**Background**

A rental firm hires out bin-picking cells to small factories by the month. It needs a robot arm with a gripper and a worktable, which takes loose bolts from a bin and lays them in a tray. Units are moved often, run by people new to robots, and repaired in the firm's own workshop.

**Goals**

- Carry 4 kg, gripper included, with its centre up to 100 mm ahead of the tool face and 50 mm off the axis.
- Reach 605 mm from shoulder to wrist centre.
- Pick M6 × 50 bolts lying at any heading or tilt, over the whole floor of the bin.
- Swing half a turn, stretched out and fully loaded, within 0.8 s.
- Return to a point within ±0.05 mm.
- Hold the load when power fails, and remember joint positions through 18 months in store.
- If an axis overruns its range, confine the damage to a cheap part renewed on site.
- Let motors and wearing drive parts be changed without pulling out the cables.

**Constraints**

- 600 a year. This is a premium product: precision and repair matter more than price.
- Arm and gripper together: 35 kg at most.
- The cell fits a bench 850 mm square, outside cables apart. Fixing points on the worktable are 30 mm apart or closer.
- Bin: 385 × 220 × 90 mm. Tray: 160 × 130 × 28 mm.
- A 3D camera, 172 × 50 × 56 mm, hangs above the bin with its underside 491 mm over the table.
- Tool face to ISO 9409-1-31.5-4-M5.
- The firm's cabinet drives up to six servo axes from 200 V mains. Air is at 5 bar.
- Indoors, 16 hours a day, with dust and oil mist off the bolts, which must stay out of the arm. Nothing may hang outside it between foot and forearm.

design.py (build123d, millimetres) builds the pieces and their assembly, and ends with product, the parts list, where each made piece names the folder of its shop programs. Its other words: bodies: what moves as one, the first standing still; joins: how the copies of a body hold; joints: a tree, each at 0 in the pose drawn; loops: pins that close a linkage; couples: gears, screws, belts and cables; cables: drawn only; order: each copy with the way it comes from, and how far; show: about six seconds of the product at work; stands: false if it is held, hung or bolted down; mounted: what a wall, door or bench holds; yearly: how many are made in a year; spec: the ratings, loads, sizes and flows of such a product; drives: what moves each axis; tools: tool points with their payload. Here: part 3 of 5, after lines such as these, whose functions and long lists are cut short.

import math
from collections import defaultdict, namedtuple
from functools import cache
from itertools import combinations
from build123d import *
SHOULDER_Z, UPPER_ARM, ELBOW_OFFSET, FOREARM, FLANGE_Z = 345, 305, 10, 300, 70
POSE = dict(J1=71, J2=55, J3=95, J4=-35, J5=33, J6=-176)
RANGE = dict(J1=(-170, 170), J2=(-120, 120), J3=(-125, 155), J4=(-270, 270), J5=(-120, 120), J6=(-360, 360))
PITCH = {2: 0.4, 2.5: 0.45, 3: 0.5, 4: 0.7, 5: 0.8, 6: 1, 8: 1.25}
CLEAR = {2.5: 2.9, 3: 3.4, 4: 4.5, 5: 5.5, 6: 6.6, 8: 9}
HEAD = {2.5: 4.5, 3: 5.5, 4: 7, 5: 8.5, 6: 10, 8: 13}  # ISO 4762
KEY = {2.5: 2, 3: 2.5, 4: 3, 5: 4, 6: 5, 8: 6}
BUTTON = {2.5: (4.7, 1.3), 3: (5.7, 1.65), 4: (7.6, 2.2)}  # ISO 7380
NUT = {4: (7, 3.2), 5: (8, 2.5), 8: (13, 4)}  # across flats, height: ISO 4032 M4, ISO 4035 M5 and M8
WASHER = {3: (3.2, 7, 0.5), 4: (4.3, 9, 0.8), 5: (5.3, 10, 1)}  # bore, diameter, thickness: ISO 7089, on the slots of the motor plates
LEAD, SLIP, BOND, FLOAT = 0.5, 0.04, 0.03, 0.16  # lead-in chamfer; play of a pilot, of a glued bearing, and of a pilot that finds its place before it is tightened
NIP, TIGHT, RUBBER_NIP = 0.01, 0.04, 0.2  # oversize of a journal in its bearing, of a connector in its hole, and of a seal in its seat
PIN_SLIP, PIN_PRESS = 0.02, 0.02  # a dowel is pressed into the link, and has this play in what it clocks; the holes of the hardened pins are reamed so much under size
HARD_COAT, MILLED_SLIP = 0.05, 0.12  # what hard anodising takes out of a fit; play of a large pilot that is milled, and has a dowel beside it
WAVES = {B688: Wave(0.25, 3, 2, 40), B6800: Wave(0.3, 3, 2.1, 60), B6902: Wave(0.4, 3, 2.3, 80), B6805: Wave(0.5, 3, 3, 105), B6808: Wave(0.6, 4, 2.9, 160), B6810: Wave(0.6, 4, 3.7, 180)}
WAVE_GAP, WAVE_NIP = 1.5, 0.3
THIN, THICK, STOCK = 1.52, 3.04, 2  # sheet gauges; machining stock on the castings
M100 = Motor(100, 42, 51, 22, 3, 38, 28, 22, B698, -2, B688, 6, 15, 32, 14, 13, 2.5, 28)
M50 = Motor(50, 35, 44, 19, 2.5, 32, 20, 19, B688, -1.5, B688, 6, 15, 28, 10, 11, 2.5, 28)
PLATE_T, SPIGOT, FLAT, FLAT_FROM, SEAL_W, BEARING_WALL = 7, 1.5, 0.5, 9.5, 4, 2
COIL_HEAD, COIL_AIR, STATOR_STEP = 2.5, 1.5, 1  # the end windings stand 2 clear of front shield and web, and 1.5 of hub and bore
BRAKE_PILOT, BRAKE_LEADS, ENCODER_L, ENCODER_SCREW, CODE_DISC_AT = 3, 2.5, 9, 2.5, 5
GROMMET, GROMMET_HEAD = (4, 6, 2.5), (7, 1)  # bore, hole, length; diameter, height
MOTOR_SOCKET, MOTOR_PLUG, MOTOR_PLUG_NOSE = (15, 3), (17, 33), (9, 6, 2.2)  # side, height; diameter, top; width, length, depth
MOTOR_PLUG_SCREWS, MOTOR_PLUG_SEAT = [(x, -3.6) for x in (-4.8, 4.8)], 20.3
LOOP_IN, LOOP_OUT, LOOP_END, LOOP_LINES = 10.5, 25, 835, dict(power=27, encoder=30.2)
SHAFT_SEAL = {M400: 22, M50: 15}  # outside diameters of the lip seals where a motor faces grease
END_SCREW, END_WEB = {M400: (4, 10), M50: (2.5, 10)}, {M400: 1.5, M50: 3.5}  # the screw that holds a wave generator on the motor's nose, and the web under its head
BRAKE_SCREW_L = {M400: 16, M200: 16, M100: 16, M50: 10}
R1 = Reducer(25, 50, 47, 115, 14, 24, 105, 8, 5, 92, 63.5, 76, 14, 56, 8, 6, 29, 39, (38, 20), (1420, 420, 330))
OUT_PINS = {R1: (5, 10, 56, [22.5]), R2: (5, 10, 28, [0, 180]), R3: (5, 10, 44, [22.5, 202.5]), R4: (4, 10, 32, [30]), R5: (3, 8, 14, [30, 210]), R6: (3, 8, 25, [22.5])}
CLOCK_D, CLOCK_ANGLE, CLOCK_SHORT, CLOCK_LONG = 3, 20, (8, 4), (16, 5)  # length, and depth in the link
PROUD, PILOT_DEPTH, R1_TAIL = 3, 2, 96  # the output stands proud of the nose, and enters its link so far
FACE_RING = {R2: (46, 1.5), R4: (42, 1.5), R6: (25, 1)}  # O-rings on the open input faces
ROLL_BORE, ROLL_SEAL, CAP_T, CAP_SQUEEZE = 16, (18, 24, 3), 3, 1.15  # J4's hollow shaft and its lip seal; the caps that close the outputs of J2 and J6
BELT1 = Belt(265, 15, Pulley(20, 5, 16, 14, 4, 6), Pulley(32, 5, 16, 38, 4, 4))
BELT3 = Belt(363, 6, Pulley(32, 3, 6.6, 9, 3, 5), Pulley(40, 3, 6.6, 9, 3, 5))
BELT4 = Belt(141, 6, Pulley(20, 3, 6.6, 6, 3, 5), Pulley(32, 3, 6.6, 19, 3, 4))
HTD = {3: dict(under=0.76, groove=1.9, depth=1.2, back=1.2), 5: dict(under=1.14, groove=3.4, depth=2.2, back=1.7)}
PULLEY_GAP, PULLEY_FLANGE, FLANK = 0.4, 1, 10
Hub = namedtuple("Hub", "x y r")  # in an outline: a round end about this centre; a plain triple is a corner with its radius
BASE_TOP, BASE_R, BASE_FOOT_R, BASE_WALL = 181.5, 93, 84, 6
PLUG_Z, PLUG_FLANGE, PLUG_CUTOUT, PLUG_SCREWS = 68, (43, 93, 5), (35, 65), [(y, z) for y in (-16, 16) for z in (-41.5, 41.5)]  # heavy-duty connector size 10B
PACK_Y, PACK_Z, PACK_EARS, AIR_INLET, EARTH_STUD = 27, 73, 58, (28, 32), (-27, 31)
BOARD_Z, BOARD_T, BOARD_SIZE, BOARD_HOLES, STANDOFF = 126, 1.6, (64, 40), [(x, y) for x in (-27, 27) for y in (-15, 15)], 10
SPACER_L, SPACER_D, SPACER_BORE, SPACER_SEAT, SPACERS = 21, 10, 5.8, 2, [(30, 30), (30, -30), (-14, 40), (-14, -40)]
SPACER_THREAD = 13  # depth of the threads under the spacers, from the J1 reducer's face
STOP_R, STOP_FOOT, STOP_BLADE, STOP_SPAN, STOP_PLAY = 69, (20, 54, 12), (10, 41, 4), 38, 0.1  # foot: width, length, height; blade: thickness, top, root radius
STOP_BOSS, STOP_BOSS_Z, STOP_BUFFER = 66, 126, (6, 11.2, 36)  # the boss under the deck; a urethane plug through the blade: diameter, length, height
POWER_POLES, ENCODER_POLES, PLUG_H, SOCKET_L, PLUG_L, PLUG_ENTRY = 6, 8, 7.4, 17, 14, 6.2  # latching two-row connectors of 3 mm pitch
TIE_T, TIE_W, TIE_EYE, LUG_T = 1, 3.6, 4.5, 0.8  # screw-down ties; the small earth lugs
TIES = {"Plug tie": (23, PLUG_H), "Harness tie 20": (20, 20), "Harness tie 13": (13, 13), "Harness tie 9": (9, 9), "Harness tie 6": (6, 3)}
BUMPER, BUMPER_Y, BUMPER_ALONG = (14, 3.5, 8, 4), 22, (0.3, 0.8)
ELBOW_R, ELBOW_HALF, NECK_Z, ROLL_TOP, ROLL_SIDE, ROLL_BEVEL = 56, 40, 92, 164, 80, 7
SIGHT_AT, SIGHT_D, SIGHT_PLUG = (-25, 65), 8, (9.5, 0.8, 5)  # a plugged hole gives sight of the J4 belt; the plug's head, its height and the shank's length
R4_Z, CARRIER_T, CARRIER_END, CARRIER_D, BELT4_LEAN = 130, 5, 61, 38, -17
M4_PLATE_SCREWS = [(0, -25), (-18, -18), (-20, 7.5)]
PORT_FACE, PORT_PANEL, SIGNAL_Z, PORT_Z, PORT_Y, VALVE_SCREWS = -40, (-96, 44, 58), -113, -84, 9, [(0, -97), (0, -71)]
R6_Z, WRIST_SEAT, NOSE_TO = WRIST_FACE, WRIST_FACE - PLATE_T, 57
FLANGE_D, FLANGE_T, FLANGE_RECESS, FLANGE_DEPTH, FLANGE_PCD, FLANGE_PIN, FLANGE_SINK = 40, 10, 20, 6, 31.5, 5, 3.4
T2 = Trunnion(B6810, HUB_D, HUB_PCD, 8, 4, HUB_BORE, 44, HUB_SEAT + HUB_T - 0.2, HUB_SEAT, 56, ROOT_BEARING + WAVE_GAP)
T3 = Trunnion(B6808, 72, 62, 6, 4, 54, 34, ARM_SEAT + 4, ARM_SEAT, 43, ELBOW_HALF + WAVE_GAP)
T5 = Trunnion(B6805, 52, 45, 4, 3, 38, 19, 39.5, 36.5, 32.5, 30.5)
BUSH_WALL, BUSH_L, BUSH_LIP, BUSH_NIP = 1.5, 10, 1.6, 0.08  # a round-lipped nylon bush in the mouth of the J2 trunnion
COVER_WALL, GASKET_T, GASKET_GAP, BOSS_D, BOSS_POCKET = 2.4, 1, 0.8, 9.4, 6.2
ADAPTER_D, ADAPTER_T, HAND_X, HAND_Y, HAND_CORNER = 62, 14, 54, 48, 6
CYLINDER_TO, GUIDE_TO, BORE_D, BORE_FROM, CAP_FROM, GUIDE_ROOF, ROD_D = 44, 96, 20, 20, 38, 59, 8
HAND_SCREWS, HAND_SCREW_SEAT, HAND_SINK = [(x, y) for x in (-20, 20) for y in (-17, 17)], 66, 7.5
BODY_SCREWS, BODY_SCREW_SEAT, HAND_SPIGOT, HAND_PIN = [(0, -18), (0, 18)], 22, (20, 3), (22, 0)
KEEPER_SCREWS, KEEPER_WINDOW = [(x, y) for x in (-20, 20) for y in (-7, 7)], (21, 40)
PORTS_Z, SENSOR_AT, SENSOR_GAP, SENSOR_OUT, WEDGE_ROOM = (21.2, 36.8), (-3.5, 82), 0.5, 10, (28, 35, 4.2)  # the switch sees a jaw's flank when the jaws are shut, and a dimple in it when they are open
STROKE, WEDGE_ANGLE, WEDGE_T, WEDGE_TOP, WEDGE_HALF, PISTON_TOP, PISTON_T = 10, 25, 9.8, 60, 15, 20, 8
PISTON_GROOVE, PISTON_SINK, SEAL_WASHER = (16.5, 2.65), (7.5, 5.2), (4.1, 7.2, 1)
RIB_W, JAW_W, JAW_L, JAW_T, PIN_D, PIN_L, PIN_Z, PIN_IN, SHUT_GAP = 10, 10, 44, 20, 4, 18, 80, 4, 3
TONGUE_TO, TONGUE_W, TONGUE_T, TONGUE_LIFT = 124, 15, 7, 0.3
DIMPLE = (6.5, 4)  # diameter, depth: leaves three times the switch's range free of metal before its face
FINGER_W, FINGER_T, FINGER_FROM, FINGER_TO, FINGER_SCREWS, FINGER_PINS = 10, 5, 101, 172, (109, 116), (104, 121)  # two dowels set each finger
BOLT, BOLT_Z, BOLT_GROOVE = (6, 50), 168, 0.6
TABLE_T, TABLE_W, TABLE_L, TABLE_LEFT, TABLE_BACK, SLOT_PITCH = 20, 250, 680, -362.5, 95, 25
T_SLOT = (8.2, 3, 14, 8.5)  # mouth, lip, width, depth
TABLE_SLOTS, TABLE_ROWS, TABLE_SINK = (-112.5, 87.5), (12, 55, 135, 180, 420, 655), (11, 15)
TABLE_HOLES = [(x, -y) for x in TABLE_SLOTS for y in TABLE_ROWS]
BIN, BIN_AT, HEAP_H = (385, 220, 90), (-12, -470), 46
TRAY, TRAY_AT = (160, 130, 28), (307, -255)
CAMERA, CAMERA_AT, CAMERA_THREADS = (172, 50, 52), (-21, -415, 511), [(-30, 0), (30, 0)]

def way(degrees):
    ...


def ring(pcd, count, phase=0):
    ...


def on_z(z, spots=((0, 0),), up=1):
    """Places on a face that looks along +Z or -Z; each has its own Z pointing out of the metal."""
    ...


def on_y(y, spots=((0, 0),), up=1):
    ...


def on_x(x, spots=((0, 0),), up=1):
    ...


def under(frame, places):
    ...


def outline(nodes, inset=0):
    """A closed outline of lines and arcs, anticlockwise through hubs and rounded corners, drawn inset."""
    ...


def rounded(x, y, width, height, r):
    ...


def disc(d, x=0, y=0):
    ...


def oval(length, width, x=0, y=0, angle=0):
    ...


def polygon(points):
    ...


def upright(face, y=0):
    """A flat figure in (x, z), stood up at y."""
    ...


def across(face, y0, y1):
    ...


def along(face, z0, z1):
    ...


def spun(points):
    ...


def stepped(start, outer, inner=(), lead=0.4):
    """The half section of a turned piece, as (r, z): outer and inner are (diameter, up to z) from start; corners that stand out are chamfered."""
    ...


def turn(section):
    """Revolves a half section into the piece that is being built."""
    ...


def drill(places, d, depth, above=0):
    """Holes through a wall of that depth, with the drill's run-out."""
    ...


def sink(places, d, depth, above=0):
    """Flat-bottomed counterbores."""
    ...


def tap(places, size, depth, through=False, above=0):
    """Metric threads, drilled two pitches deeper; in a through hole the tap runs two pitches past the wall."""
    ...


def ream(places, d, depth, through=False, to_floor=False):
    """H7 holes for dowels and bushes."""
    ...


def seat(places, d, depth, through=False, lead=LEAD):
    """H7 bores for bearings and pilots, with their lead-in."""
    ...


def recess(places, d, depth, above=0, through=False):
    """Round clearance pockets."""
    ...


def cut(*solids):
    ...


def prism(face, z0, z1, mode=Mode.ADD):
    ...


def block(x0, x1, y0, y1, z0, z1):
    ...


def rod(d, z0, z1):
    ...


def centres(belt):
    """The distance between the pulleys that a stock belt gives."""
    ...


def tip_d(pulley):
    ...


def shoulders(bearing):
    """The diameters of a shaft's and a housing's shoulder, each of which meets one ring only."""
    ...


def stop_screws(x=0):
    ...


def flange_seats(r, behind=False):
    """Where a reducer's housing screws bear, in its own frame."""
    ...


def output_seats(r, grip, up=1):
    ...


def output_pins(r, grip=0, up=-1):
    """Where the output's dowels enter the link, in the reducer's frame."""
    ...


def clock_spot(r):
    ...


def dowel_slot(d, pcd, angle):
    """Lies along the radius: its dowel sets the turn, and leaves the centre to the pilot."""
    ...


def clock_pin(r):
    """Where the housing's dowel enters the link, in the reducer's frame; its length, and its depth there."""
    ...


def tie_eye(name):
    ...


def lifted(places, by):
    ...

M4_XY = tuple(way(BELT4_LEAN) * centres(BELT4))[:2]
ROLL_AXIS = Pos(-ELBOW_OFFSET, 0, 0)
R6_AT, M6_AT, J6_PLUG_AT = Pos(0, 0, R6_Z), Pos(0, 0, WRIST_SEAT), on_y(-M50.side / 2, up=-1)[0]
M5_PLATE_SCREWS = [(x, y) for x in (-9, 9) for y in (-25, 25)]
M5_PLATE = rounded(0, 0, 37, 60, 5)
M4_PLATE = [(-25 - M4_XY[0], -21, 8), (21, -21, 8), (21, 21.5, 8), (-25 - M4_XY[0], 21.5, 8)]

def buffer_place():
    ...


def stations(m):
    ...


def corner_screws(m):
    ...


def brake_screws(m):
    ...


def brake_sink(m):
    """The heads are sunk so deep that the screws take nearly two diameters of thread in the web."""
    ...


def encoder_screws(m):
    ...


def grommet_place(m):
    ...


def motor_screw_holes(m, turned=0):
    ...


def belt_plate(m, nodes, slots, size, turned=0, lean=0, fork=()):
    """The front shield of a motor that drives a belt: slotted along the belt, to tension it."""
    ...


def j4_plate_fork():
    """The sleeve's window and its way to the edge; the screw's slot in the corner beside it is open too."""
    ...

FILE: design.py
@cache
def make_j4_motor_plate():
    """The cable sleeve ends in its fork, clear of the rim; lowered, the motor comes off the harness."""
    x0, y0 = M4_XY
    return belt_plate(M100, M4_PLATE, [(x - x0, y - y0) for x, y in M4_PLATE_SCREWS[:-1]], 4, lean=BELT4_LEAN, fork=j4_plate_fork())


@cache
def make_j5_motor_plate():
    return belt_plate(M50, M5_PLATE, M5_PLATE_SCREWS, 3)


def adapter_section(m, r):
    top, hub = PLATE_T + SPIGOT, [(m.front.d + 2 * BEARING_WALL, -SPIGOT)] * (m.front_at < -SPIGOT)
    inner = [(m.front.d + BOND, m.front_at + m.front.width), (shoulders(m.front)[1] - 0.5, top - SEAL_W), (SHAFT_SEAL[m], top)]
    return stepped(m.front_at, [*hub, (m.stator - SLIP, 0), (r.d, PLATE_T), (r.pilot - SLIP, top)], inner, 0.3)


@cache
def make_motor_adapter(m, r):
    """The front shield of a motor that sits straight on its reducer; its rim is the pilot of both in the link."""
    with BuildPart() as adapter:
        turn(adapter_section(m, r))
        motor_screw_holes(m)
        drill(on_z(PLATE_T, ring(r.pcd, r.count)), CLEAR[r.screw], PLATE_T)
        ream(on_z(PLATE_T, clock_spot(r)), CLOCK_D + PIN_SLIP, PLATE_T, through=True)
    return adapter.part


def d_bore(d, z0, z1):
    """A bore with a flat, as a shaft of that size has it."""
    return rod(d, z0, z1).cut(block(d / 2 - FLAT + 0.02, d, -d, d, z0, z1))


@cache
def make_stator(m):
    z = stations(m)
    with BuildPart() as stator:
        turn(stepped(z.iron_from, [(m.stator - SLIP, z.iron_to)], [(m.rotor + 1, z.iron_to)], 0))
        inner, outer = way(12.5) * (m.rotor / 2 + COIL_AIR) / way(12.5).X, way(12.5) * (m.stator / 2 - STATOR_STEP - COIL_AIR)
        coil = polygon([(inner.X, -inner.Y), (outer.X, -outer.Y), (outer.X, outer.Y), (inner.X, inner.Y)])
        with PolarLocations(0, 12):
            add(along(coil, z.iron_from - COIL_HEAD, z.iron_to + COIL_HEAD))
    return stator.part


@cache
def make_rotor(m):
    z = stations(m)
    return make_ring(shoulders(m.bearing)[0] + SLIP, m.rotor, z.iron_from, z.iron_to)


@cache
def make_brake_body(m):
    """Its rim is piloted in the housing, and it has screws of its own."""
    z, gap = stations(m), 2 * m.brake_r - m.brake_screw - 2
    with BuildPart() as body:
        turn(stepped(z.brake, [(m.brake, z.web)], [(m.nose + 5, z.web - 3.9), (gap, z.web - 1.5), (m.nose + 5, z.web)], 0))
        drill(on_z(z.web, brake_screws(m)), CLEAR[m.brake_screw], m.brake_l)
        sink(on_z(z.brake, brake_screws(m), -1), HEAD[m.brake_screw] + 0.4, brake_sink(m))
        tap(on_z(z.brake, encoder_screws(m), -1), ENCODER_SCREW, 4.5)
    return body.part


@cache
def make_brake_disc(m):
    z = stations(m)
    with BuildPart() as rotor:
        turn(stepped(z.web - 7, [(m.nose + 4, z.web - 3.7), (2 * m.brake_r - m.brake_screw - 3, z.web - 1.7), (m.nose + 4, z.web - 0.5)], lead=0))
        cut(d_bore(m.nose + 0.02, z.brake, z.web))
    return rotor.part


@cache
def make_encoder_head(m):
    """A closed case, whose spigot centres it in the brake's bore."""
    z = stations(m)
    back = z.brake - ENCODER_L
    with BuildPart() as head:
        turn(stepped(back, [(m.encoder, z.brake), (m.nose + 5 - SLIP, z.brake + 1.5)], lead=0.3))
        cut(rod(m.encoder - 10, z.brake - CODE_DISC_AT - 0.5, z.brake - 1), rod(m.nose + 1, z.brake - 2, z.brake + 2))
        drill(on_z(z.brake, encoder_screws(m)), CLEAR[ENCODER_SCREW], ENCODER_L)
        sink(on_z(back, encoder_screws(m), -1), HEAD[ENCODER_SCREW] + 0.4, ENCODER_SCREW + 0.2)
    return head.part


@cache
def make_code_disc(m):
    z = stations(m)
    with BuildPart() as code:
        turn(stepped(z.brake - CODE_DISC_AT, [(m.encoder - 11, z.brake - CODE_DISC_AT + 1), (m.nose + 3, z.brake - 1.5)], lead=0))
        cut(d_bore(m.nose + 0.02, z.brake - ENCODER_L, z.brake))
    return code.part


@cache
def make_grommet():
    (bore, hole_d, length), (head, height) = GROMMET, GROMMET_HEAD
    with BuildPart() as grommet:
        turn(stepped(-length, [(hole_d + RUBBER_NIP, 0), (head, height)], [(bore, height)], 0.3))
    return grommet.part


def motor_plug_nose():
    """Over the hole of the motor's leads; one corner is cut off, as a key."""
    x, y, middle = MOTOR_PLUG_NOSE[0] / 2, MOTOR_PLUG_NOSE[1] / 2, WRIST_SEAT + stations(M50).grommet
    return Pos(0, middle + 0.5) * polygon([(-x, -y), (x, -y), (x, y - 2), (x - 2, y), (-x, y)])


@cache
def make_motor_socket():
    """z = 0 on the motor's flank, about the J5 axis; its stem is potted into the hole of the leads, and the plug's screws pass through it."""
    side, height = MOTOR_SOCKET
    with BuildPart() as socket:
        Box(side, side, height, align=(Align.CENTER, Align.CENTER, Align.MIN))
        fillet(socket.edges().filter_by(Axis.Y).group_by(Axis.Z)[-1], 1.5)
        prism(disc(GROMMET[1] - 2 * BOND, 0, WRIST_SEAT + stations(M50).grommet), -GROMMET[2], 0)
        prism(motor_plug_nose(), height - MOTOR_PLUG_NOSE[2], height, Mode.SUBTRACT)
        drill(on_z(height, MOTOR_PLUG_SCREWS), CLEAR[2.5], height)
    return socket.part

@cache
def make_motor_plug():
    """Its clamp lets the two lines out along X."""
    (d, top), foot, low = MOTOR_PLUG, MOTOR_SOCKET[1], LOOP_LINES["power"] - 2.5
    with BuildPart() as plug:
        turn(stepped(foot, [(d, top)]))
        prism(motor_plug_nose(), foot - MOTOR_PLUG_NOSE[2], foot)
        prism(outline(rounded(-3.5, LOOP_IN - 2.5, 7, 9.6, 1.5)), low, top - 0.4)
        drill(on_z(MOTOR_PLUG_SEAT, MOTOR_PLUG_SCREWS), CLEAR[2.5], MOTOR_PLUG_SEAT - foot)
        sink(on_z(top, MOTOR_PLUG_SCREWS), HEAD[2.5] + 0.2, top - MOTOR_PLUG_SEAT)
    return plug.part


# ================================================================ plugs and ties: they lie on z = 0, and the cables run along Y
def plug_width(poles):
    return 1.5 * poles + 1


def plug_body(poles):
    return outline(rounded(0, TIE_T + PLUG_H / 2, plug_width(poles), PLUG_H, 1))


def plug_nose(poles):
    """One corner is cut off, as a key."""
    x, low, high = plug_width(poles) / 2 - 1, TIE_T + 1, TIE_T + PLUG_H - 1
    return polygon([(-x, low), (x, low), (x, high - 1.5), (x - 1.5, high), (-x, high)])


SOCKET_MOUTH = 5  # from the middle of its tie


@cache
def make_socket(poles):
    """The harness's half; the contacts are pushed into it once the harness is threaded."""
    with BuildPart() as socket:
        add(across(plug_body(poles), SOCKET_MOUTH - SOCKET_L, SOCKET_MOUTH))
        add(block(-1.5, 1.5, SOCKET_MOUTH - 1.5, SOCKET_MOUTH, PLUG_H, TIE_T + PLUG_H + 0.9))
        cut(across(plug_nose(poles), SOCKET_MOUTH - PLUG_ENTRY, SOCKET_MOUTH))
    return socket.part


@cache
def make_plug(poles):
    """The motor's half, with the latch that reaches over the socket's catch."""
    back, top = SOCKET_MOUTH + PLUG_L - PLUG_ENTRY, TIE_T + PLUG_H
    with BuildPart() as plug:
        add([across(plug_body(poles), SOCKET_MOUTH, back), across(plug_nose(poles), SOCKET_MOUTH - PLUG_ENTRY, SOCKET_MOUTH)])
        add([block(-2, 2, SOCKET_MOUTH + 2, SOCKET_MOUTH + 3.5, top, top + 1), block(-2, 2, SOCKET_MOUTH - 2.8, back, top + 1, top + 2)])
        extrude(Plane.YZ * polygon([(SOCKET_MOUTH - 2.8, top + 1), (SOCKET_MOUTH - 1.55, top + 0.4), (SOCKET_MOUTH - 1.55, top + 1)]), 2, both=True)
    return plug.part


@cache
def make_tie(name):
    """Drawn tight, with the eye by which it is screwed down."""
    (width, height), eye = TIES[name], tie_eye(name).position.X
    loop = rounded(0, TIE_T + height / 2, width, height, 1 if width > height else height / 2 - 0.5)
    with BuildPart() as tie:
        add(across(outline(loop, -TIE_T), -TIE_W / 2, TIE_W / 2))
        prism(outline([Hub(0, 0, TIE_W / 2 - 0.2), Hub(eye, 0, 3)]), 0, TIE_T)
        cut(across(outline(loop), -TIE_W, TIE_W))
        drill(on_z(TIE_T, [(eye, 0)]), CLEAR[3], TIE_T)
    return tie.part


# ================================================================ reducers: the input face is z = 0
def tail_threads(r):
    return SPACERS if r is R1 else []


@cache
def make_reducer_housing(r):
    """Circular spline and the outer ring of the crossed roller bearing."""
    face, race = r.length - PROUD, r.length - (r.out_t + PROUD) / 2
    outer = ([(R1_TAIL - SLIP, r.flange_from)] if r.flange_from else []) + [(r.d, r.flange_to), (r.nose - SLIP, face)]
    inner = [(r.pilot, 2), (r.flex + 0.3, r.length - r.out_t + math.copysign(0.3, r.flex - r.out)), (r.out + 0.2, race - 1.6), (r.out + 3.2, race + 1.6), (r.out + 0.2, face)]
    with BuildPart() as housing:
        turn(stepped(0, outer, inner, 0.4))
        drill(flange_seats(r), CLEAR[r.screw], r.flange_to - r.flange_from)
        prism(dowel_slot(CLOCK_D, r.pcd, CLOCK_ANGLE), r.flange_from, r.flange_to, Mode.SUBTRACT)
        if r is R1:
            sink(on_z(0, SPACERS, -1), SPACER_D - SLIP, SPACER_SEAT)
            tap(on_z(0, SPACERS, -1), 5, SPACER_THREAD)
        if r in FACE_RING:
            bore, cord = FACE_RING[r]
            cut(rod(bore + 2.4 * cord, 0, 0.8 * cord).cut(rod(bore - 0.4 * cord, 0, 2)))
    return housing.part


@cache
def make_reducer_output(r):
    """Flexspline, and the inner ring with its rollers."""
    root, race = r.length - r.out_t, r.length - (r.out_t + PROUD) / 2
    outer = [(r.flex, root), (r.out, race - 1.5), (r.out + 3, race + 1.5), (r.out, r.length - PROUD), (r.out - SLIP, r.length)]
    pin, length, pcd, angles = OUT_PINS[r]
    with BuildPart() as output:
        turn(stepped(2.3, outer, [(r.flex - 1.2, root), (r.bore, r.length)], 0.3))
        tap(output_seats(r, 0), r.out_screw, r.out_t, through=True)
        sink(output_pins(r, up=1)[:1], pin + PIN_SLIP, length / 2 + 0.5)
        for angle in angles[1:]:
            prism(dowel_slot(pin, pcd, angle), r.length - length / 2 - 0.5, r.length, Mode.SUBTRACT)
    return output.part


@cache
def make_wave_generator(r, m=None):
    """Cam and flexible bearing, with the unit's own input shaft, a hollow hub, or a hub for the motor's nose."""
    cam, top = 2.5 + r.size / 3, r.length - r.out_t - 0.5
    with BuildPart() as generator:
        if r.stub:
            d, length = r.stub
            turn(stepped(-length, [(d - 0.02, 0.2), (r.pilot - 0.1, 2.5), (r.flex - 1.4, cam), (d + 4, top)], [(r.bore, top)] if r.bore else (), 0.2))
            cut(block(d / 2 - FLAT, d, -d, d, -length, -PULLEY_GAP))
        elif m:
            end = m.nose_to - PLATE_T
            turn(stepped(2.5, [(r.flex - 1.4, cam), (m.nose + 6, end + END_WEB[m])], [(CLEAR[END_SCREW[m][0]], end + END_WEB[m])], 0.2))
            cut(d_bore(m.nose, 0, end))
        else:
            turn(stepped(2.5, [(r.flex - 1.4, cam), (BELT4.large.bore + 6, 11)], lead=0.2))
            cut(d_bore(BELT4.large.bore + 0.02, 0, 12))
    return generator.part


# ================================================================ belt stages
def pulley_round(p):
    """The length of bore ahead of the flat: a motor's pulley stops on the end of its shaft's flat."""
    return FLAT_FROM - PLATE_T - PULLEY_GAP if p in (BELT1.small, BELT3.small, BELT4.small) else 0


def pulley_section(p):
    top, mouth = PULLEY_FLANGE + p.face, [(p.bore + 0.02, pulley_round(p))] * bool(pulley_round(p))
    return stepped(0, [(tip_d(p) + 3, PULLEY_FLANGE), (tip_d(p), top)], [*mouth, (p.bore - 2 * FLAT, top)], 0.3)


def pulley_bore(p):
    return d_bore(p.bore + 0.02, 0, PULLEY_FLANGE + p.face)


def set_screw_seat(p):
    return on_x(tip_d(p) / 2, [(0, PULLEY_FLANGE + p.face / 2)])


def tooth_gap(p):
    tooth = HTD[p.pitch]
    r = tooth["groove"] / 2
    root = tip_d(p) / 2 - tooth["depth"] + r
    return outline([Hub(root, 0, r), Hub(root + 2 * r, 0, r + 2 * r * way(FLANK).Y)])


@cache
def make_pulley(p):
    """Its D-shaped bore carries the torque; the set screw and a retaining compound take up the play. One flange; its mate has the other."""
    groove = along(tooth_gap(p), PULLEY_FLANGE, p.face + 5)
    with BuildPart() as pulley:
        turn(pulley_section(p))
        cut(pulley_bore(p))
        with PolarLocations(0, p.teeth, 180 / p.teeth):
            add(groove, mode=Mode.SUBTRACT)
        tap(set_screw_seat(p), p.screw, (tip_d(p) - p.bore) / 2 + FLAT, through=True, above=0.5)
    return pulley.part


@cache
def make_belt(b):
    """From the motor's pulley along X; the teeth are drawn on the free spans."""
    span, tooth = centres(b), HTD[b.small.pitch]
    hubs = [Hub(0, 0, tip_d(b.small) / 2), Hub(span, 0, tip_d(b.large) / 2)]
    slope, pitch = math.degrees(math.asin((hubs[1].r - hubs[0].r) / span)), b.small.pitch
    free = [s * pitch for s in range(int(span / pitch)) if hubs[0].r * 0.7 < s * pitch < span - hubs[1].r * 0.7]
    teeth = [way(side * (90 + slope)) * (hubs[0].r - 0.2) + way(side * slope) * s for side in (1, -1) for s in free]
    with BuildPart() as belt:
        prism(outline(hubs, -tooth["back"]), 0, b.width)
        prism(outline(hubs), 0, b.width, Mode.SUBTRACT)
        add([along(disc(tooth["groove"] - 0.2, t.X, t.Y), 0, b.width) for t in teeth])
    return belt.part


def spacer_section():
    return stepped(0, [(SPACER_D, SPACER_L + SPACER_SEAT)], [(SPACER_BORE, SPACER_L + SPACER_SEAT)], 0.3)


@cache
def make_spacer():
    with BuildPart() as spacer:
        turn(spacer_section())
    return spacer.part


# ================================================================ gripper: the flange's face is z = 0, the jaws close along Y
HAND = rounded(0, 0, HAND_X, HAND_Y, HAND_CORNER)
JAW_STROKE = STROKE * math.tan(math.radians(WEDGE_ANGLE))
JAW_OUT = BOLT[0] / 2 - BOLT_GROOVE  # a jaw's inner face, closed on the bolt
PISTON_OUT = STROKE - (JAW_OUT - SHUT_GAP / 2) / math.tan(math.radians(WEDGE_ANGLE))
JAW_OUTSIDE, JAW_Z = RIB_W / 2 + JAW_W, (GUIDE_TO - JAW_T + SLIP, GUIDE_TO - SLIP)


def tool_adapter_section():
    top = ADAPTER_T + HAND_SPIGOT[1] - 0.5
    return stepped(-5, [(FLANGE_RECESS - SLIP, 0), (ADAPTER_D, ADAPTER_T), (HAND_SPIGOT[0] - SLIP - HARD_COAT / 2, top)], [(12, top)], 0.5)


@cache
def make_tool_adapter():
    with BuildPart() as adapter:
        turn(tool_adapter_section())
        drill(on_z(ADAPTER_T, ring(FLANGE_PCD, 4, 45)), CLEAR[5], ADAPTER_T)
        sink(on_z(ADAPTER_T, ring(FLANGE_PCD, 4, 45)), 9, 6)
        ream(on_z(0, [(FLANGE_PCD / 2, 0)], -1), FLANGE_PIN + PIN_SLIP, 6)
        tap(on_z(ADAPTER_T, HAND_SCREWS), 4, 9.5)
        ream(on_z(ADAPTER_T, [HAND_PIN]), CLOCK_D, CLOCK_SHORT[1])
    return adapter.part


@cache
def make_cylinder():
    with BuildPart() as cylinder:
        prism(outline(HAND), ADAPTER_T, CYLINDER_TO)
        recess(on_z(CYLINDER_TO), BORE_D + 4, 1.2)
        seat(on_z(CYLINDER_TO - 1.2), BORE_D, CYLINDER_TO - 1.2 - BORE_FROM)
        drill(on_z(CYLINDER_TO, HAND_SCREWS + BODY_SCREWS), CLEAR[4], CYLINDER_TO - ADAPTER_T)
        sink(on_z(ADAPTER_T, BODY_SCREWS, -1), HAND_SINK, BODY_SCREW_SEAT - ADAPTER_T)
        seat(on_z(ADAPTER_T, up=-1), *HAND_SPIGOT)
        ream(on_z(ADAPTER_T, [HAND_PIN], -1), CLOCK_D + PIN_SLIP + HARD_COAT, CLOCK_SHORT[1] + 1)
        ports = on_x(-HAND_X / 2, [(0, z) for z in PORTS_Z], -1)
        tap(ports, 5, 5)
        drill(ports, 2, (HAND_X - BORE_D) / 2)
    return cylinder.part


@cache
def make_jaw_guide():
    with BuildPart() as guide:
        prism(outline(HAND), CYLINDER_TO, GUIDE_TO)
        prism(disc(BORE_D - SLIP - HARD_COAT), CAP_FROM, CYLINDER_TO)
        prism(outline(rounded(0, 0, *WEDGE_ROOM)), GUIDE_ROOF, GUIDE_TO, Mode.SUBTRACT)
        cut(*[block(side * RIB_W / 2, side * JAW_OUTSIDE, -HAND_Y, HAND_Y, GUIDE_TO - JAW_T, GUIDE_TO) for side in (-1, 1)])
        ream(on_z(CAP_FROM, up=-1), ROD_D, GUIDE_ROOF - CAP_FROM, through=True)
        seat(on_z(CAP_FROM, up=-1), 12, 3, lead=0.3)
        drill(on_z(CYLINDER_TO, HAND_SCREWS, -1), CLEAR[4], HAND_SCREW_SEAT - CYLINDER_TO)
        tap(on_z(CYLINDER_TO, BODY_SCREWS, -1), 4, 9.5)
        sink(on_z(GUIDE_TO, HAND_SCREWS), HAND_SINK, GUIDE_TO - HAND_SCREW_SEAT)
        tap(on_z(GUIDE_TO, KEEPER_SCREWS), 3, 6)
        tap(on_x(-HAND_X / 2, [SENSOR_AT], -1), 5, HAND_X / 2 - JAW_OUTSIDE, through=True)
    return guide.part


def piston_section():
    a, b, d = PISTON_TOP, PISTON_TOP + PISTON_T, BORE_D - 0.1
    land = (PISTON_T - PISTON_GROOVE[1]) / 2
    outer = [(BORE_D - 3, a + 1.3), (d, a + land), (PISTON_GROOVE[0], b - land), (d, b - 1.3), (BORE_D - 3, b), (ROD_D - SLIP - HARD_COAT, WEDGE_TOP)]
    return stepped(a, outer, [(PISTON_SINK[0], a + PISTON_SINK[1]), (CLEAR[4], WEDGE_TOP)], 0)


@cache
def make_piston():
    with BuildPart() as piston:
        turn(piston_section())
    return piston.part


WEDGE_SLOT = (math.hypot(STROKE, JAW_STROKE) + PIN_D + 1, PIN_D + 0.06)  # length, width
WEDGE_SLOT_AT = (SHUT_GAP / 2 + PIN_IN + JAW_STROKE / 2, PIN_Z - STROKE / 2)


def wedge_slot(side, stock=0):
    (length, width), (y, z) = WEDGE_SLOT, WEDGE_SLOT_AT
    return oval(length, width - 2 * stock, side * y, z, 90 - side * WEDGE_ANGLE)


@cache
def make_wedge():
    """Drawn with the piston home; its two slots, case-hardened and ground, draw the jaws together."""
    with BuildPart() as wedge:
        extrude(Plane.YZ * outline([(-WEDGE_HALF + 4, WEDGE_TOP, 2), (WEDGE_HALF - 4, WEDGE_TOP, 2), (WEDGE_HALF + 1, PIN_Z + 5, 3), (-WEDGE_HALF - 1, PIN_Z + 5, 3)]), WEDGE_T / 2, both=True)
        for side in (1, -1):
            extrude(Plane.YZ * wedge_slot(side), WEDGE_T, both=True, mode=Mode.SUBTRACT)
        tap(on_z(WEDGE_TOP, up=-1), 4, 5.5)
    return wedge.part


def jaw_slide():
    """At half stroke it lies in the middle of its groove."""
    return outline(rounded(JAW_OUTSIDE - JAW_W / 2, -(SHUT_GAP + JAW_STROKE) / 2, JAW_W - 2 * SLIP, JAW_L, 2))


def jaw_tongue():
    return outline(rounded((TONGUE_W - FINGER_W) / 2, FINGER_T + TONGUE_T / 2, TONGUE_W, TONGUE_T, 1))


def jaw_pin():
    return on_x(JAW_OUTSIDE - SLIP, [(PIN_IN, PIN_Z)])


@cache
def make_jaw():
    """Its finger's inner face is y = 0."""
    with BuildPart() as jaw:
        prism(jaw_slide(), *JAW_Z)
        prism((jaw_slide() & jaw_tongue()).face(), JAW_Z[1], GUIDE_TO + TONGUE_LIFT)
        prism(jaw_tongue(), GUIDE_TO + TONGUE_LIFT, TONGUE_TO)
        ream(jaw_pin(), PIN_D - PIN_PRESS, JAW_W, through=True)
        sink(on_x(JAW_OUTSIDE - SLIP, [(-SENSOR_AT[0] - SHUT_GAP / 2 - JAW_STROKE, SENSOR_AT[1])]), *DIMPLE)
        drill(on_y(FINGER_T + TONGUE_T, [(0, z) for z in FINGER_SCREWS]), CLEAR[3], TONGUE_T)
        ream(on_y(FINGER_T + TONGUE_T, [(0, z) for z in FINGER_PINS]), CLOCK_D, TONGUE_T, through=True)
    return jaw.part


@cache
def make_keeper():
    """The bronze face on which the jaws bear; a key reaches the gripper's four screws through it."""
    with BuildPart() as keeper:
        prism(outline(HAND), 0, THICK)
        prism(outline(rounded(0, 0, *KEEPER_WINDOW, 2)), 0, THICK, Mode.SUBTRACT)
        drill(on_z(THICK, KEEPER_SCREWS), CLEAR[3], THICK)
        drill(on_z(THICK, HAND_SCREWS), HAND_SINK, THICK)
    return keeper.part


@cache
def make_finger():
    side = [(0, FINGER_FROM, 1), (FINGER_T, FINGER_FROM, 1), (FINGER_T, TONGUE_TO + 3, 60), (2.6, FINGER_TO, 1), (0, FINGER_TO, 1)]
    with BuildPart() as finger:
        extrude(Plane.YZ * outline(side), FINGER_W / 2, both=True)
        extrude(Plane.YZ * disc(BOLT[0], -JAW_OUT, BOLT_Z), FINGER_W, both=True, mode=Mode.SUBTRACT)
        tap(on_y(FINGER_T, [(0, z) for z in FINGER_SCREWS]), 3, FINGER_T, through=True)
        ream(on_y(FINGER_T, [(0, z) for z in FINGER_PINS]), CLOCK_D + PIN_SLIP, FINGER_T, through=True)
    return finger.part


# ================================================================ table
def table_section():
    """Across the profile, as (x, z): ten T-slots above, relief grooves below all but the bolted ones."""
    mouth, lip, width, depth = T_SLOT
    slots = [(k + 0.5) * SLOT_PITCH - TABLE_W / 2 for k in range(TABLE_W // SLOT_PITCH)]
    tee = [(mouth / 2, 0), (mouth / 2, lip), (width / 2, lip), (width / 2, depth)]
    top = [(x + s * u, TABLE_T - v) for x in slots[::-1] for s, run in ((1, tee), (-1, tee[::-1])) for u, v in run]
    bottom = [(x + u, v) for x in slots if x not in TABLE_SLOTS for u, v in ((-9, 0), (-8, 8), (8, 8), (9, 0))]
    return [(-TABLE_W / 2, 0), *bottom, (TABLE_W / 2, 0), (TABLE_W / 2, TABLE_T), *top, (-TABLE_W / 2, TABLE_T)]


@cache
def make_table_profile():
    with BuildPart() as profile:
        extrude(upright(polygon(table_section())), TABLE_L, dir=(0, -1, 0))
        sink(on_z(TABLE_T, TABLE_HOLES), *TABLE_SINK)
        drill(on_z(TABLE_T - TABLE_SINK[1], TABLE_HOLES), CLEAR[6], TABLE_T - TABLE_SINK[1])
    return profile.part


# ================================================================ bought parts
def socket_key(size, top, depth):
    return along(polygon(ring(KEY[size] / math.cos(math.pi / 6), 6)), top - depth, top)


def shank(size, length):
    return [(0, -length), (size / 2 - 0.6 * PITCH[size], -length), (size / 2, 0.6 * PITCH[size] - length), (size / 2, 0)]


@cache
def make_cap_screw(size, length):
    r = HEAD[size] / 2
    with BuildPart() as screw:
        turn([*shank(size, length), (r, 0), (r, 0.9 * size), (0.9 * r, size), (0, size)])
        cut(socket_key(size, size, 0.55 * size))
    return screw.part


@cache
def make_button_screw(size, length):
    r, h = BUTTON[size][0] / 2, BUTTON[size][1]
    with BuildPart() as screw:
        turn([*shank(size, length), (r, 0), (r, 0.15 * h), (0.8 * r, 0.65 * h), (0.45 * r, h), (0, h)])
        cut(along(polygon(ring(0.72 * size, 6)), 0.35 * h, h))
    return screw.part


@cache
def make_set_screw(size, length):
    with BuildPart() as screw:
        turn([*shank(size, length), (0, 0)])
        cut(along(polygon(ring(0.58 * size, 6)), -0.5 * size, 0))
    return screw.part


@cache
def make_ring(bore, d, z0, z1, lead=0):
    with BuildPart() as part:
        turn(stepped(z0, [(d, z1)], [(bore, z1)] if bore else (), lead))
    return part.part


def raceway(b, land, play=0):
    land, balls = b.bore + land * (b.d - b.bore), b.bore + 0.24 * (b.d - b.bore) - 2 * play
    return [(land, 0.3 * b.width - play), (balls, 0.7 * b.width + play), (land, b.width)]


@cache
def make_inner_ring(b):
    with BuildPart() as inner:
        turn(stepped(0, raceway(b, 0.32, 0.03), [(b.bore, b.width)], 0.3))
    return inner.part


@cache
def make_outer_ring(b):
    with BuildPart() as outer:
        turn(stepped(0, [(b.d, b.width)], raceway(b, 0.36), 0.3))
    return outer.part


@cache
def make_o_ring(bore, cord):
    with BuildPart() as o_ring:
        Torus((bore + cord) / 2, cord / 2)
    return o_ring.part


@cache
def make_wave_spring(b):
    """A closed ring that bears on the outer ring only. It is drawn WAVE_NIP into what it presses; free, it stands as high as WAVES says."""
    t, waves = WAVES[b][:2]
    inner, outer, swing = round(b.bore + 0.45 * (b.d - b.bore), 1) / 2, b.d / 2 - 0.2, (WAVE_GAP + WAVE_NIP - t) / 2
    strip = upright(polygon([(inner, -t / 2), (outer, -t / 2), (outer, t / 2), (inner, t / 2)]))
    with BuildPart() as spring:
        for start in (0, 180):
            angles = [start + 30 * k / waves for k in range(6 * waves + 1)]
            loft([Pos(0, 0, WAVE_GAP / 2 + swing * way(waves * angle).Y) * Rot(0, 0, angle) * strip for angle in angles], ruled=True)
    return spring.part


@cache
def make_cable_bush(t):
    """Lines a trunnion's bore; z = 0 on the trunnion's end, and its lip is rounded."""
    bore, length = t.bore, BUSH_L
    with BuildPart() as bush:
        turn(stepped(-BUSH_LIP, [(bore + 4, 0), (bore + BUSH_NIP, length)], [(bore - 2 * BUSH_WALL, length)], 0))
        fillet(bush.edges().filter_by(GeomType.CIRCLE).group_by(Axis.Z)[0].sort_by(SortBy.RADIUS)[0], BUSH_LIP + 1)
    return bush.part


@cache
def make_sight_plug():
    head, height, length = SIGHT_PLUG
    with BuildPart() as plug:
        turn(stepped(-length, [(SIGHT_D + BUSH_NIP, 0), (head, height)], lead=0.3))
    return plug.part


@cache
def make_bumper():
    head, height, hole_d, stem = BUMPER
    with BuildPart() as bumper:
        turn(stepped(-stem, [(hole_d + RUBBER_NIP, 0), (head, height)], lead=0.5))
    return bumper.part


@cache
def make_lip_seal(bore, d, width):
    rim = (d + RUBBER_NIP) / 2
    with BuildPart() as seal:
        turn([(bore / 2 + 0.8, -width), (rim, -width), (rim, 0), (rim - 0.9, 0), (rim - 0.9, 1 - width), (bore / 2 + 1.1, 1 - width), (bore / 2 + 1, -0.4), (bore / 2 - 0.3, -1)])
    return seal.part


@cache
def make_standoff():
    return make_ring(3, 4.2, 0, STANDOFF)


@cache
def make_main_connector():
    """Bulkhead housing with its insert and locking levers; z = 0 on the plate's outer face, the insert inside."""
    (w, h), (width, length, flange) = PLUG_CUTOUT, PLUG_FLANGE
    with BuildPart() as connector:
        prism(outline(rounded(0, 0, width, length, 3)), -flange, 0)
        prism(outline(rounded(0, 0, width, h + 8, 4)), -28, -flange)
        prism(outline(rounded(0, 0, w - 1, h - 1, 2)), 0, 12)
        prism(outline(rounded(0, 0, w, h - 2, 2)), -28, -14, Mode.SUBTRACT)
        add([along(disc(2.5, 6 * i, 6 * j), -24, -13) for i in range(-2, 3) for j in range(-4, 0)])
        add([along(disc(1, 3 * i, 3 * j), -22, -13) for i in range(-4, 5) for j in range(4, 8)])
        add([block(x * (width / 2 - 0.5), x * (width / 2 + 2), y - 6, y + 6, -34, -16) for x in (-1, 1) for y in (-18, 18)])
        drill(on_z(0, PLUG_SCREWS), CLEAR[4], flange)
    return connector.part


@cache
def make_battery_pack():
    with BuildPart() as pack:
        prism(outline(rounded(0, 0, 12, PACK_EARS + 8, 3)), 0, 2)
        prism(outline(rounded(0, 0, 15.5, 51, 3)), 0, 16)
        drill(on_z(2, [(0, -PACK_EARS / 2), (0, PACK_EARS / 2)]), CLEAR[3], 2)
    return pack.part


@cache
def make_air_inlet():
    with BuildPart() as inlet:
        turn(stepped(-14, [(10, -3), (12, 0), (8, 12)], [(4, 12)], 0.3))
    return inlet.part


@cache
def make_fitting():
    """Push-in fitting M5 for 4 mm tube."""
    with BuildPart() as fitting:
        turn(stepped(-4, [(5, 0), (8, 10), (7, 12)], [(2.2, 2), (4, 12)], 0.3))
    return fitting.part


@cache
def make_valve_block():
    """Two valves on a manifold; z = 0 on the forearm's inner wall, where the two outlets open."""
    with BuildPart() as valves:
        prism(outline(rounded(0, 0, 30, 36, 2)), -8, 0)
        add([block(x - 5, x + 5, -17, 17, -16.5, -7) for x in (-6, 6)])
        tap(on_z(0, [(y, PORT_Z - z) for y, z in VALVE_SCREWS]), 3, 5)
        tap(on_z(0, [(-PORT_Y, 0), (PORT_Y, 0)]), 5, 4.5)
    return valves.part


@cache
def make_signal_connector():
    with BuildPart() as connector:
        turn(stepped(-10, [(12 + TIGHT, 0), (17, 3), (15, 12), (9, 17)], lead=0.6))
    return connector.part


@cache
def make_nut(size):
    flats, height = NUT[size]
    with BuildPart() as nut:
        with BuildSketch():
            RegularPolygon(flats / 2, 6, major_radius=False)
            Circle(size / 2, mode=Mode.SUBTRACT)
        extrude(amount=height)
    return nut.part


@cache
def make_washer(size):
    bore, d, thickness = WASHER[size]
    return make_ring(bore, d, 0, thickness)


@cache
def make_proximity_switch():
    return make_ring(0, 5, SENSOR_GAP + JAW_OUTSIDE - HAND_X / 2, SENSOR_OUT, 0.3)


@cache
def make_cable_tie():
    with BuildPart() as tie:
        prism(outline(HAND, -1.2), -1.8, 1.8)
        add(block(8, 14, HAND_Y / 2, HAND_Y / 2 + 4.5, -2.6, 2.6))
        prism(outline(HAND), -3, 3, Mode.SUBTRACT)
    return tie.part


@cache
def make_slot_nut():
    with BuildPart() as nut:
        add(block(-6.8, 6.8, -10, 10, -5.3, 0))
        cut(rod(8, -6, 0))
    return nut.part


@cache
def make_bin():
    """Stacking container with its rim, corner feet and grip bands."""
    x, y, h = BIN
    with BuildPart() as box:
        loft([outline(rounded(0, 0, x - 34, y - 34, 10)), Pos(0, 0, h) * outline(rounded(0, 0, x - 24, y - 24, 12))])
        prism(outline(rounded(0, 0, x, y, 16)), h - 5, h)
        for i, j in ((1, 1), (1, -1), (-1, 1), (-1, -1)):
            prism(outline(rounded(i * (x / 2 - 39), j * (y / 2 - 33), 70, 58, 10)), 6, 9)
            add([block(i * a, i * (a + 2.5), j * (y / 2 - 20), j * (y / 2 - 4), 7, h - 2) for a in (x / 2 - 72, x / 2 - 20)])
            add([block(i * (x / 2 - 20), i * (x / 2 - 4), j * a, j * (a + 2.5), 7, h - 2) for a in (y / 2 - 60, y / 2 - 20)])
        add([block(71 - x / 2, x / 2 - 71, 5 - y / 2, y / 2 - 5, h - 28, h - 25), block(5 - x / 2, x / 2 - 5, 59 - y / 2, y / 2 - 59, h - 28, h - 25)])
        loft([Pos(0, 0, 3) * outline(rounded(0, 0, x - 39, y - 39, 8)), Pos(0, 0, h) * outline(rounded(0, 0, x - 29, y - 29, 10))], mode=Mode.SUBTRACT)
    return box.part


@cache
def make_heap():
    """The bolts in the bin, as one body: the top layer lies criss-cross on the bulk."""
    x, y = BIN[0] - 40, BIN[1] - 40
    bolt, laid, bolts = spun(stepped(-BOLT[1] / 2, [(BOLT[0], BOLT[1] / 2 - 6), (HEAD[BOLT[0]], BOLT[1] / 2)], lead=0)), [], []
    for k in range(1400):
        u, v, heading, pitch = ((k * step) % 1 for step in (0.7549, 0.5698, 0.618, 0.4142))
        at = Pos((u - 0.5) * (x - 54), (v - 0.5) * (y - 54), HEAP_H + 1.5 + 8 * pitch) * Rot(0, 0, 360 * heading) * Rot(0, 92 + 18 * pitch, 0)
        beads = [tuple((at * Pos(0, 0, s)).position) for s in range(-24, 25, 6)]
        if all(math.dist(a, b) > 10.5 for other in laid if math.dist(other[4], beads[4]) < 60 for a in beads for b in other):
            laid.append(beads)
            bolts.append(at * bolt)
    with BuildPart() as heap:
        prism(outline(rounded(0, 0, x, y, 10)), 3, HEAP_H)
        add(bolts)
    return heap.part


@cache
def make_tray():
    x, y, h = TRAY
    with BuildPart() as tray:
        prism(outline(rounded(0, 0, x, y, 5)), 0, h)
        for k in (-1, 0, 1):
            prism(outline(rounded(k * (x - 1.5) / 3, 0, (x - 6) / 3, y - 3, 4)), 1.5, h, Mode.SUBTRACT)
    return tray.part


@cache
def make_camera_body():
    x, y, h = CAMERA
    with BuildPart() as camera:
        prism(outline(rounded(0, 0, x, y, 5)), 4, h + 4)
        chamfer(camera.edges().group_by(Axis.Z)[0], 3)
        add(across(disc(14, 0, h / 2), y / 2, y / 2 + 12))  # socket of its cable
        tap(on_z(h + 4, CAMERA_THREADS), 4, 7)  # for the overhead beam
    return camera.part


@cache
def make_camera_face():
    """With the windows of its two cameras and its pattern projector."""
    x, y, _ = CAMERA
    with BuildPart() as face:
        prism(outline(rounded(0, 0, x - 8, y - 7, 4)), 0, 4)
        sink(on_z(0, [(-50, 0), (0, 0), (50, 0)], -1), 22, 2)
    return face.part


BASE_AT = Pos(0, 0, TABLE_T) * Rot(0, 0, -90)
TURRET_AT = BASE_AT * Rot(0, 0, POSE["J1"])
SHOULDER_AT = TURRET_AT * Pos(0, 0, SHOULDER_Z)
ARM_AT = SHOULDER_AT * Rot(0, POSE["J2"], 0)
ARM_END_AT = ARM_AT * Pos(0, 0, UPPER_ARM)
ELBOW_AT = ARM_END_AT * Rot(0, POSE["J3"], 0)
ROLL_AT = ELBOW_AT * ROLL_AXIS
FOREARM_AT = ROLL_AT * Pos(0, 0, FOREARM) * Rot(0, 0, POSE["J4"])
WRIST_AT = FOREARM_AT * Rot(0, POSE["J5"], 0)
HAND_AT = WRIST_AT * Pos(0, 0, FLANGE_Z) * Rot(0, 0, POSE["J6"])

# ================================================================ copies, joins and order of assembly
PLACES, BODIES, JOINS, FASTENERS = defaultdict(list), defaultdict(list), [], {}
JOINTS, COUPLES, DRIVES = [], [], []
UP, DOWN, DRIVE_SIDE, CABLE_SIDE = (0, 0, 1), (0, 0, -1), (0, 1, 0), (0, -1, 0)


def point(frame, *p):
    return [round(v, 4) for v in (frame * Pos(*p)).position]


def heading(frame, v):
    return [round(c, 6) for c in (frame * Pos(*v)).position - frame.position]


def put(name, body, places, come=UP, travel=60, join=None, path=None, **words):
    """Places copies of a piece on a body, and gives the step that brings them; come and path are in the first place's frame."""
    places = places if isinstance(places, list) else [places]
    copies = [f"{name}-{len(PLACES[name]) + k + 1}" for k in range(len(places))]
    PLACES[name] += places
    BODIES[body] += copies
    if join:
        JOINS.extend([copy, *join] for copy in copies)
    return {"put": copies, **(words or moves(places[0], come, travel, path))}


def moves(frame, come, travel, path=None):
    return {"path": [heading(frame, leg) for leg in path]} if path else {"from": heading(frame, come), "travel": travel}


def last(name):
    return f"{name}-{len(PLACES[name])}"


def together(*steps):
    return {**steps[0], "put": [copy for step in steps for copy in step["put"]]}


def group(name, steps, frame, come=UP, travel=200, path=None):
    return [{"group": name, "steps": steps}, {"put": ["@" + name], **moves(frame, come, travel, path)}]


def screws(size, length, body, places, kind="Screw", travel=None):
    """Class 12.9 and set with thread locker, but for those of covers, caps and earth leads."""
    name = f"{kind} M{size}x{length}"
    FASTENERS[name] = {"bought": {"Screw": "ISO4762", "Button screw": "ISO7380", "Set screw": "ISO4026"}[kind] + f" M{size}x{length}"}
    return put(name, body, places, travel=travel or length + 10)


def slot_screws(size, length, body, places, travel=None):
    """Each on a washer, which bridges the slot in a motor plate."""
    name = f"Washer M{size}"
    FASTENERS[name] = {"bought": f"ISO7089 M{size}"}
    return put(name, body, places, travel=travel or length + 10), screws(size, length, body, lifted(places, WASHER[size][2]), travel=travel)


def dowels(d, length, depth, body, places, host):
    FASTENERS[f"Dowel {d}x{length}"] = {"bought": f"ISO2338 {d}x{length}"}
    return put(f"Dowel {d}x{length}", body, lifted(places, -depth), travel=length + 2, join=(last(host), "press"))


def output_dowels(r, body, frame, host):
    d, length = OUT_PINS[r][:2]
    return dowels(d, length, length / 2, body, under(frame, output_pins(r)), host)


def clock_dowel(r, body, frame, host):
    place, length, depth = clock_pin(r)
    return dowels(CLOCK_D, length, depth, body, under(frame, place), host)


def earth_lug(name, body, at, size, length):
    """On a screw of its own."""
    EARTHS[name] = body, at
    lug, thickness = ("Earth lug", 1) if size == 4 else (f"Earth lug M{size}", LUG_T)
    return [put(lug, body, at, travel=20), screws(size, length, body, at * Pos(0, 0, thickness), "Button screw")]


def tie(name, body, at, length):
    return [put(name, body, at, travel=20), screws(3, length, body, at * tie_eye(name) * Pos(0, 0, TIE_T), "Button screw")]


def plugs(j, body, at, length):
    """A motor's two connectors, tied down side by side; the plugs are pushed home and latch."""
    steps = tie("Plug tie", body, at, length)
    for kind, poles, side in (("Power", POWER_POLES, -1), ("Encoder", ENCODER_POLES, 1)):
        place = at * Pos(side * (TIES["Plug tie"][0] - plug_width(poles)) / 2, 0, 0)
        PLUGS[f"{j} {kind.lower()}"] = body, place
        steps.append(put(f"{kind} socket", body, place, (0, 1, 0), SOCKET_L, (last("Plug tie"), "tie")))
        steps.append(put(f"{kind} plug", body, place, (0, 1, 0), PLUG_ENTRY + 2, (last(f"{kind} socket"), "snap")))
    return steps

def bearing(b, at, come, inner, outer, travel=40):
    """inner and outer: the body of each ring, and its copy. The inner ring is pressed on; the outer is glued in, or floats on a wave spring if it has no copy."""
    steps = [put(f"Bearing {b.name} {side}", body, at, come, travel, host and (host, how)) for side, (body, host), how in (("inner", inner, "press"), ("outer", outer, "glue"))]
    return together(*steps)


def wave_spring(b, body, bearing_at):
    return put(f"Wave spring {b.name}", body, bearing_at * Pos(0, 0, -WAVE_GAP))


def output_cap(j, r, body, at):
    """Closes the way to the wave generator's screw, and keeps the grease in."""
    return put(f"Sealing cap {r.bore}", body, at * Pos(0, 0, r.length - CAP_T - 1), travel=20, join=(f"{j} flexspline-1", "press"))


def hinge(name, on, moving, frame, axis=UP, **words):
    JOINTS.append({"name": name, "type": "hinge", "on": on, "moves": moving, "at": point(frame, 0, 0, 0), "axis": heading(frame, axis), **words})


def motor(j, m, body, plate_name, plate_at, turned=0):
    """The steps that build one servo motor on the bench."""
    at, z, rotor, w = plate_at * Rot(0, 0, turned), stations(m), f"{j} rotor", f"{m.watts} W"
    housing = put(f"Motor housing {w}", body, at)
    case = housing["put"][0]
    rear, rear_seats, short = at * Pos(0, 0, z.bearing - m.bearing.width), under(at, on_z(z.end - THIN, corner_screws(m), -1)), 8 if m.screw > 3 else 6
    outlet, outlet_at, held = ("J6 motor socket", WRIST_AT * J6_PLUG_AT, "glue") if j == "J6" else ("Grommet", at * grommet_place(m), "press")
    steps = [housing, put(f"Stator {w}", body, at, join=(case, "glue")), put(outlet, body, outlet_at, travel=10, join=(case, held)), wave_spring(m.bearing, body, rear)]
    shaft = put(f"Motor shaft {w}", rotor, at)
    axle = shaft["put"][0]
    steps += group(rotor, [shaft, put(f"Rotor {w}", rotor, at, DOWN, 80, (axle, "glue")),
                           bearing(m.bearing, rear, DOWN, (rotor, axle), (body, None), 50),
                           bearing(m.front, at * Pos(0, 0, m.front_at), UP, (rotor, axle), (body, plate_name + "-1"))], at, travel=90)
    steps += [put(plate_name, body, plate_at),
              screws(m.screw, 10, body, under(at, on_z(PLATE_T - m.screw - 0.2, corner_screws(m)))),
              together(put(f"Brake body {w}", body, at, DOWN), put(f"Brake disc {w}", rotor, at, join=(axle, "glue"))),
              screws(m.brake_screw, BRAKE_SCREW_L[m], body, under(at, on_z(z.brake + brake_sink(m), brake_screws(m), -1))),
              together(put(f"Encoder head {w}", body, at, DOWN), put(f"Code disc {w}", rotor, at, join=(axle, "glue"))),
              screws(ENCODER_SCREW, 10, body, under(at, on_z(z.brake - ENCODER_L + ENCODER_SCREW + 0.2, encoder_screws(m), -1))),
              put(f"Motor cap {w}", body, at * Pos(0, 0, z.end - THIN), DOWN),
              screws(m.screw, short, body, rear_seats[::2], "Button screw"), *earth_lug(j, body, rear_seats[3], m.screw, short)]
    MOTORS[j] = m, body, at
    hinge(rotor, body, rotor, at)
    DRIVES.append({"joint": j, "by": [last(f"Stator {w}"), last(f"Rotor {w}")], **RATINGS[j], "brake": True})
    return steps


def reducer(j, r, at, fixed, output_at, output, generator_at, generator, come, join=None, sense=-1):
    """The three parts of one reducer go in together; its wave generator follows the joint."""
    step = together(put(f"{j} circular spline", fixed, at, come, 70), put(f"{j} flexspline", output, output_at), put(f"{j} wave generator", generator, generator_at, join=join))
    COUPLES.append({"follows": generator, "drive": j, "ratio": sense * r.ratio, "between": [f"{j} wave generator-1", f"{j} flexspline-1"], "unit": True})
    return step


def pulley(name, p, body, at, shaft):
    """On its shaft's flat, with its set screw."""
    flat = set_screw_seat(p)[0] * Pos(0, 0, (p.bore - tip_d(p)) / 2 - FLAT + p.screw_l)
    return put(name, body, at, DOWN if "large" in name else UP, 30, (shaft, "glue")), screws(p.screw, p.screw_l, body, [at * flat], "Set screw")


def small_pulley(j, b, at):
    return pulley(SMALL_PULLEY[j], b.small, f"{j} rotor", at * Pos(0, 0, PLATE_T + PULLEY_GAP), last(f"Motor shaft {MOTORS[j][0].watts} W"))


def large_pulley(j, b, plate_at, toward=0):
    """It lies turned over, flange outward."""
    at = plate_at * Rot(0, 0, toward) * Pos(centres(b), 0, PLATE_T + PULLEY_GAP + 2 * PULLEY_FLANGE + b.large.face) * Rot(0, 0, -toward) * Rot(180, 0, 0)
    return at, f"{j} large pulley", b.large, f"{j} input"


def belt(j, b, body, plate_at, toward=0):
    COUPLES.append({"follows": f"{j} rotor", "drive": f"{j} input", "between": [last(SMALL_PULLEY[j]), f"{j} large pulley-1"], "belt": f"{j} belt-1"})
    return put(f"{j} belt", body, plate_at * Rot(0, 0, toward) * Pos(0, 0, PLATE_T + PULLEY_GAP + PULLEY_FLANGE + (b.small.face - b.width) / 2), in_place="wound")


def face_ring(r, body, at):
    bore, cord = FACE_RING[r]
    return put(f"O-ring {bore}x{cord}", body, at * Pos(0, 0, 0.4 * cord), travel=40)


def side_covers(shell, name, gasket, body, frame, seam, length, turned=False):
    """A cover on each side, on its gasket, with its screws."""
    steps = []
    for side, label in ((1, "drive"), (-1, "cable")):
        at = frame * Rot(0, 0, 180) if turned and side < 0 else frame
        out = DRIVE_SIDE if turned else (0, side, 0)
        if gasket:
            middle = side * (seam + GASKET_GAP / 2)
            steps.append(put(gasket, body, frame * Pos(0, middle + GASKET_T / 2, 0) * Rot(90, 0, 0), (0, 0, -side)))
        steps.append(put(name if turned else f"{name} {label} side", body, at, out))
        spots = [(p.position.X, p.position.Z) for p in shell]
        steps.append(screws(3, length, body, under(frame, on_y(side * shell[0].position.Y, spots, side)), "Screw" if gasket else "Button screw", 35))
    return steps


def trunnion(name, t, body, frame, link, link_frame, *bush):
    """The bearing is pressed onto it on the bench; its screws then draw the outer ring onto the wave spring in the link."""
    at, seat_at = frame * on_y(0, up=-1)[0], link_frame * on_y(t.bearing.width - t.bearing_at, up=-1)[0]
    bench = [put(name, body, at), bearing(t.bearing, seat_at, DOWN, (body, name + "-1"), (link, None)), *bush]
    return [wave_spring(t.bearing, link, seat_at), *group(name + " set", bench, at, travel=60), screws(t.screw, {T2: 14, T3: 10, T5: 8}[t], body, under(at, on_z(t.top, ring(t.pcd, t.count))), "Button screw" if t is T5 else "Screw")]


def stop_block(at):
    buffer = at * buffer_place()[0] * Pos(0, 0, -(STOP_BLADE[0] + STOP_BUFFER[1]) / 2)
    bench = [put("Stop block", "base", at), put("Stop buffer", "base", buffer, travel=15, join=("Stop block-1", "press"))]
    return *group("stop", bench, at, travel=60), screws(6, 25, "base", under(at, on_z(STOP_FOOT[2], stop_screws())), travel=60)


def on_input(j, b, plate_at, toward=0):
    at, name, p, body = large_pulley(j, b, plate_at, toward)
    return pulley(name, p, body, at, "J4 input shaft-1" if j == "J4" else f"{j} wave generator-1")


# Torque at the joint, N m, and speed, degrees a second: motor x ratio x 0.75, or the reducer's rating where that is less.
RATINGS = dict(J1=dict(rated=51, peak=127, speed=425), J2=dict(rated=87, peak=217, speed=283), J3=dict(rated=44, peak=96, speed=309),
               J4=dict(rated=19, peak=44, speed=425), J5=dict(rated=7.7, peak=19, speed=327), J6=dict(rated=5.4, peak=18, speed=680))
MOTORS, PLUGS, EARTHS = {}, {}, {}
SMALL_PULLEY = dict(J1="J1 small pulley", J3="J3 small pulley", J4="Wrist motor pulley", J5="Wrist motor pulley")
for name, on, moving, frame, axis in (("J1", "base", "turret", TURRET_AT * Pos(0, 0, BASE_TOP), UP), ("J2", "turret", "upper arm", ARM_AT, DRIVE_SIDE), ("J3", "upper arm", "elbow", ELBOW_AT, DRIVE_SIDE),
                                      ("J4", "elbow", "forearm", ROLL_AT * Pos(0, 0, ROLL_TOP), UP), ("J5", "forearm", "wrist", WRIST_AT, DRIVE_SIDE), ("J6", "wrist", "hand", HAND_AT * Pos(0, 0, -FLANGE_T), UP)):
    hinge(name, on, moving, frame, axis, range=[end - POSE[name] for end in RANGE[name]])
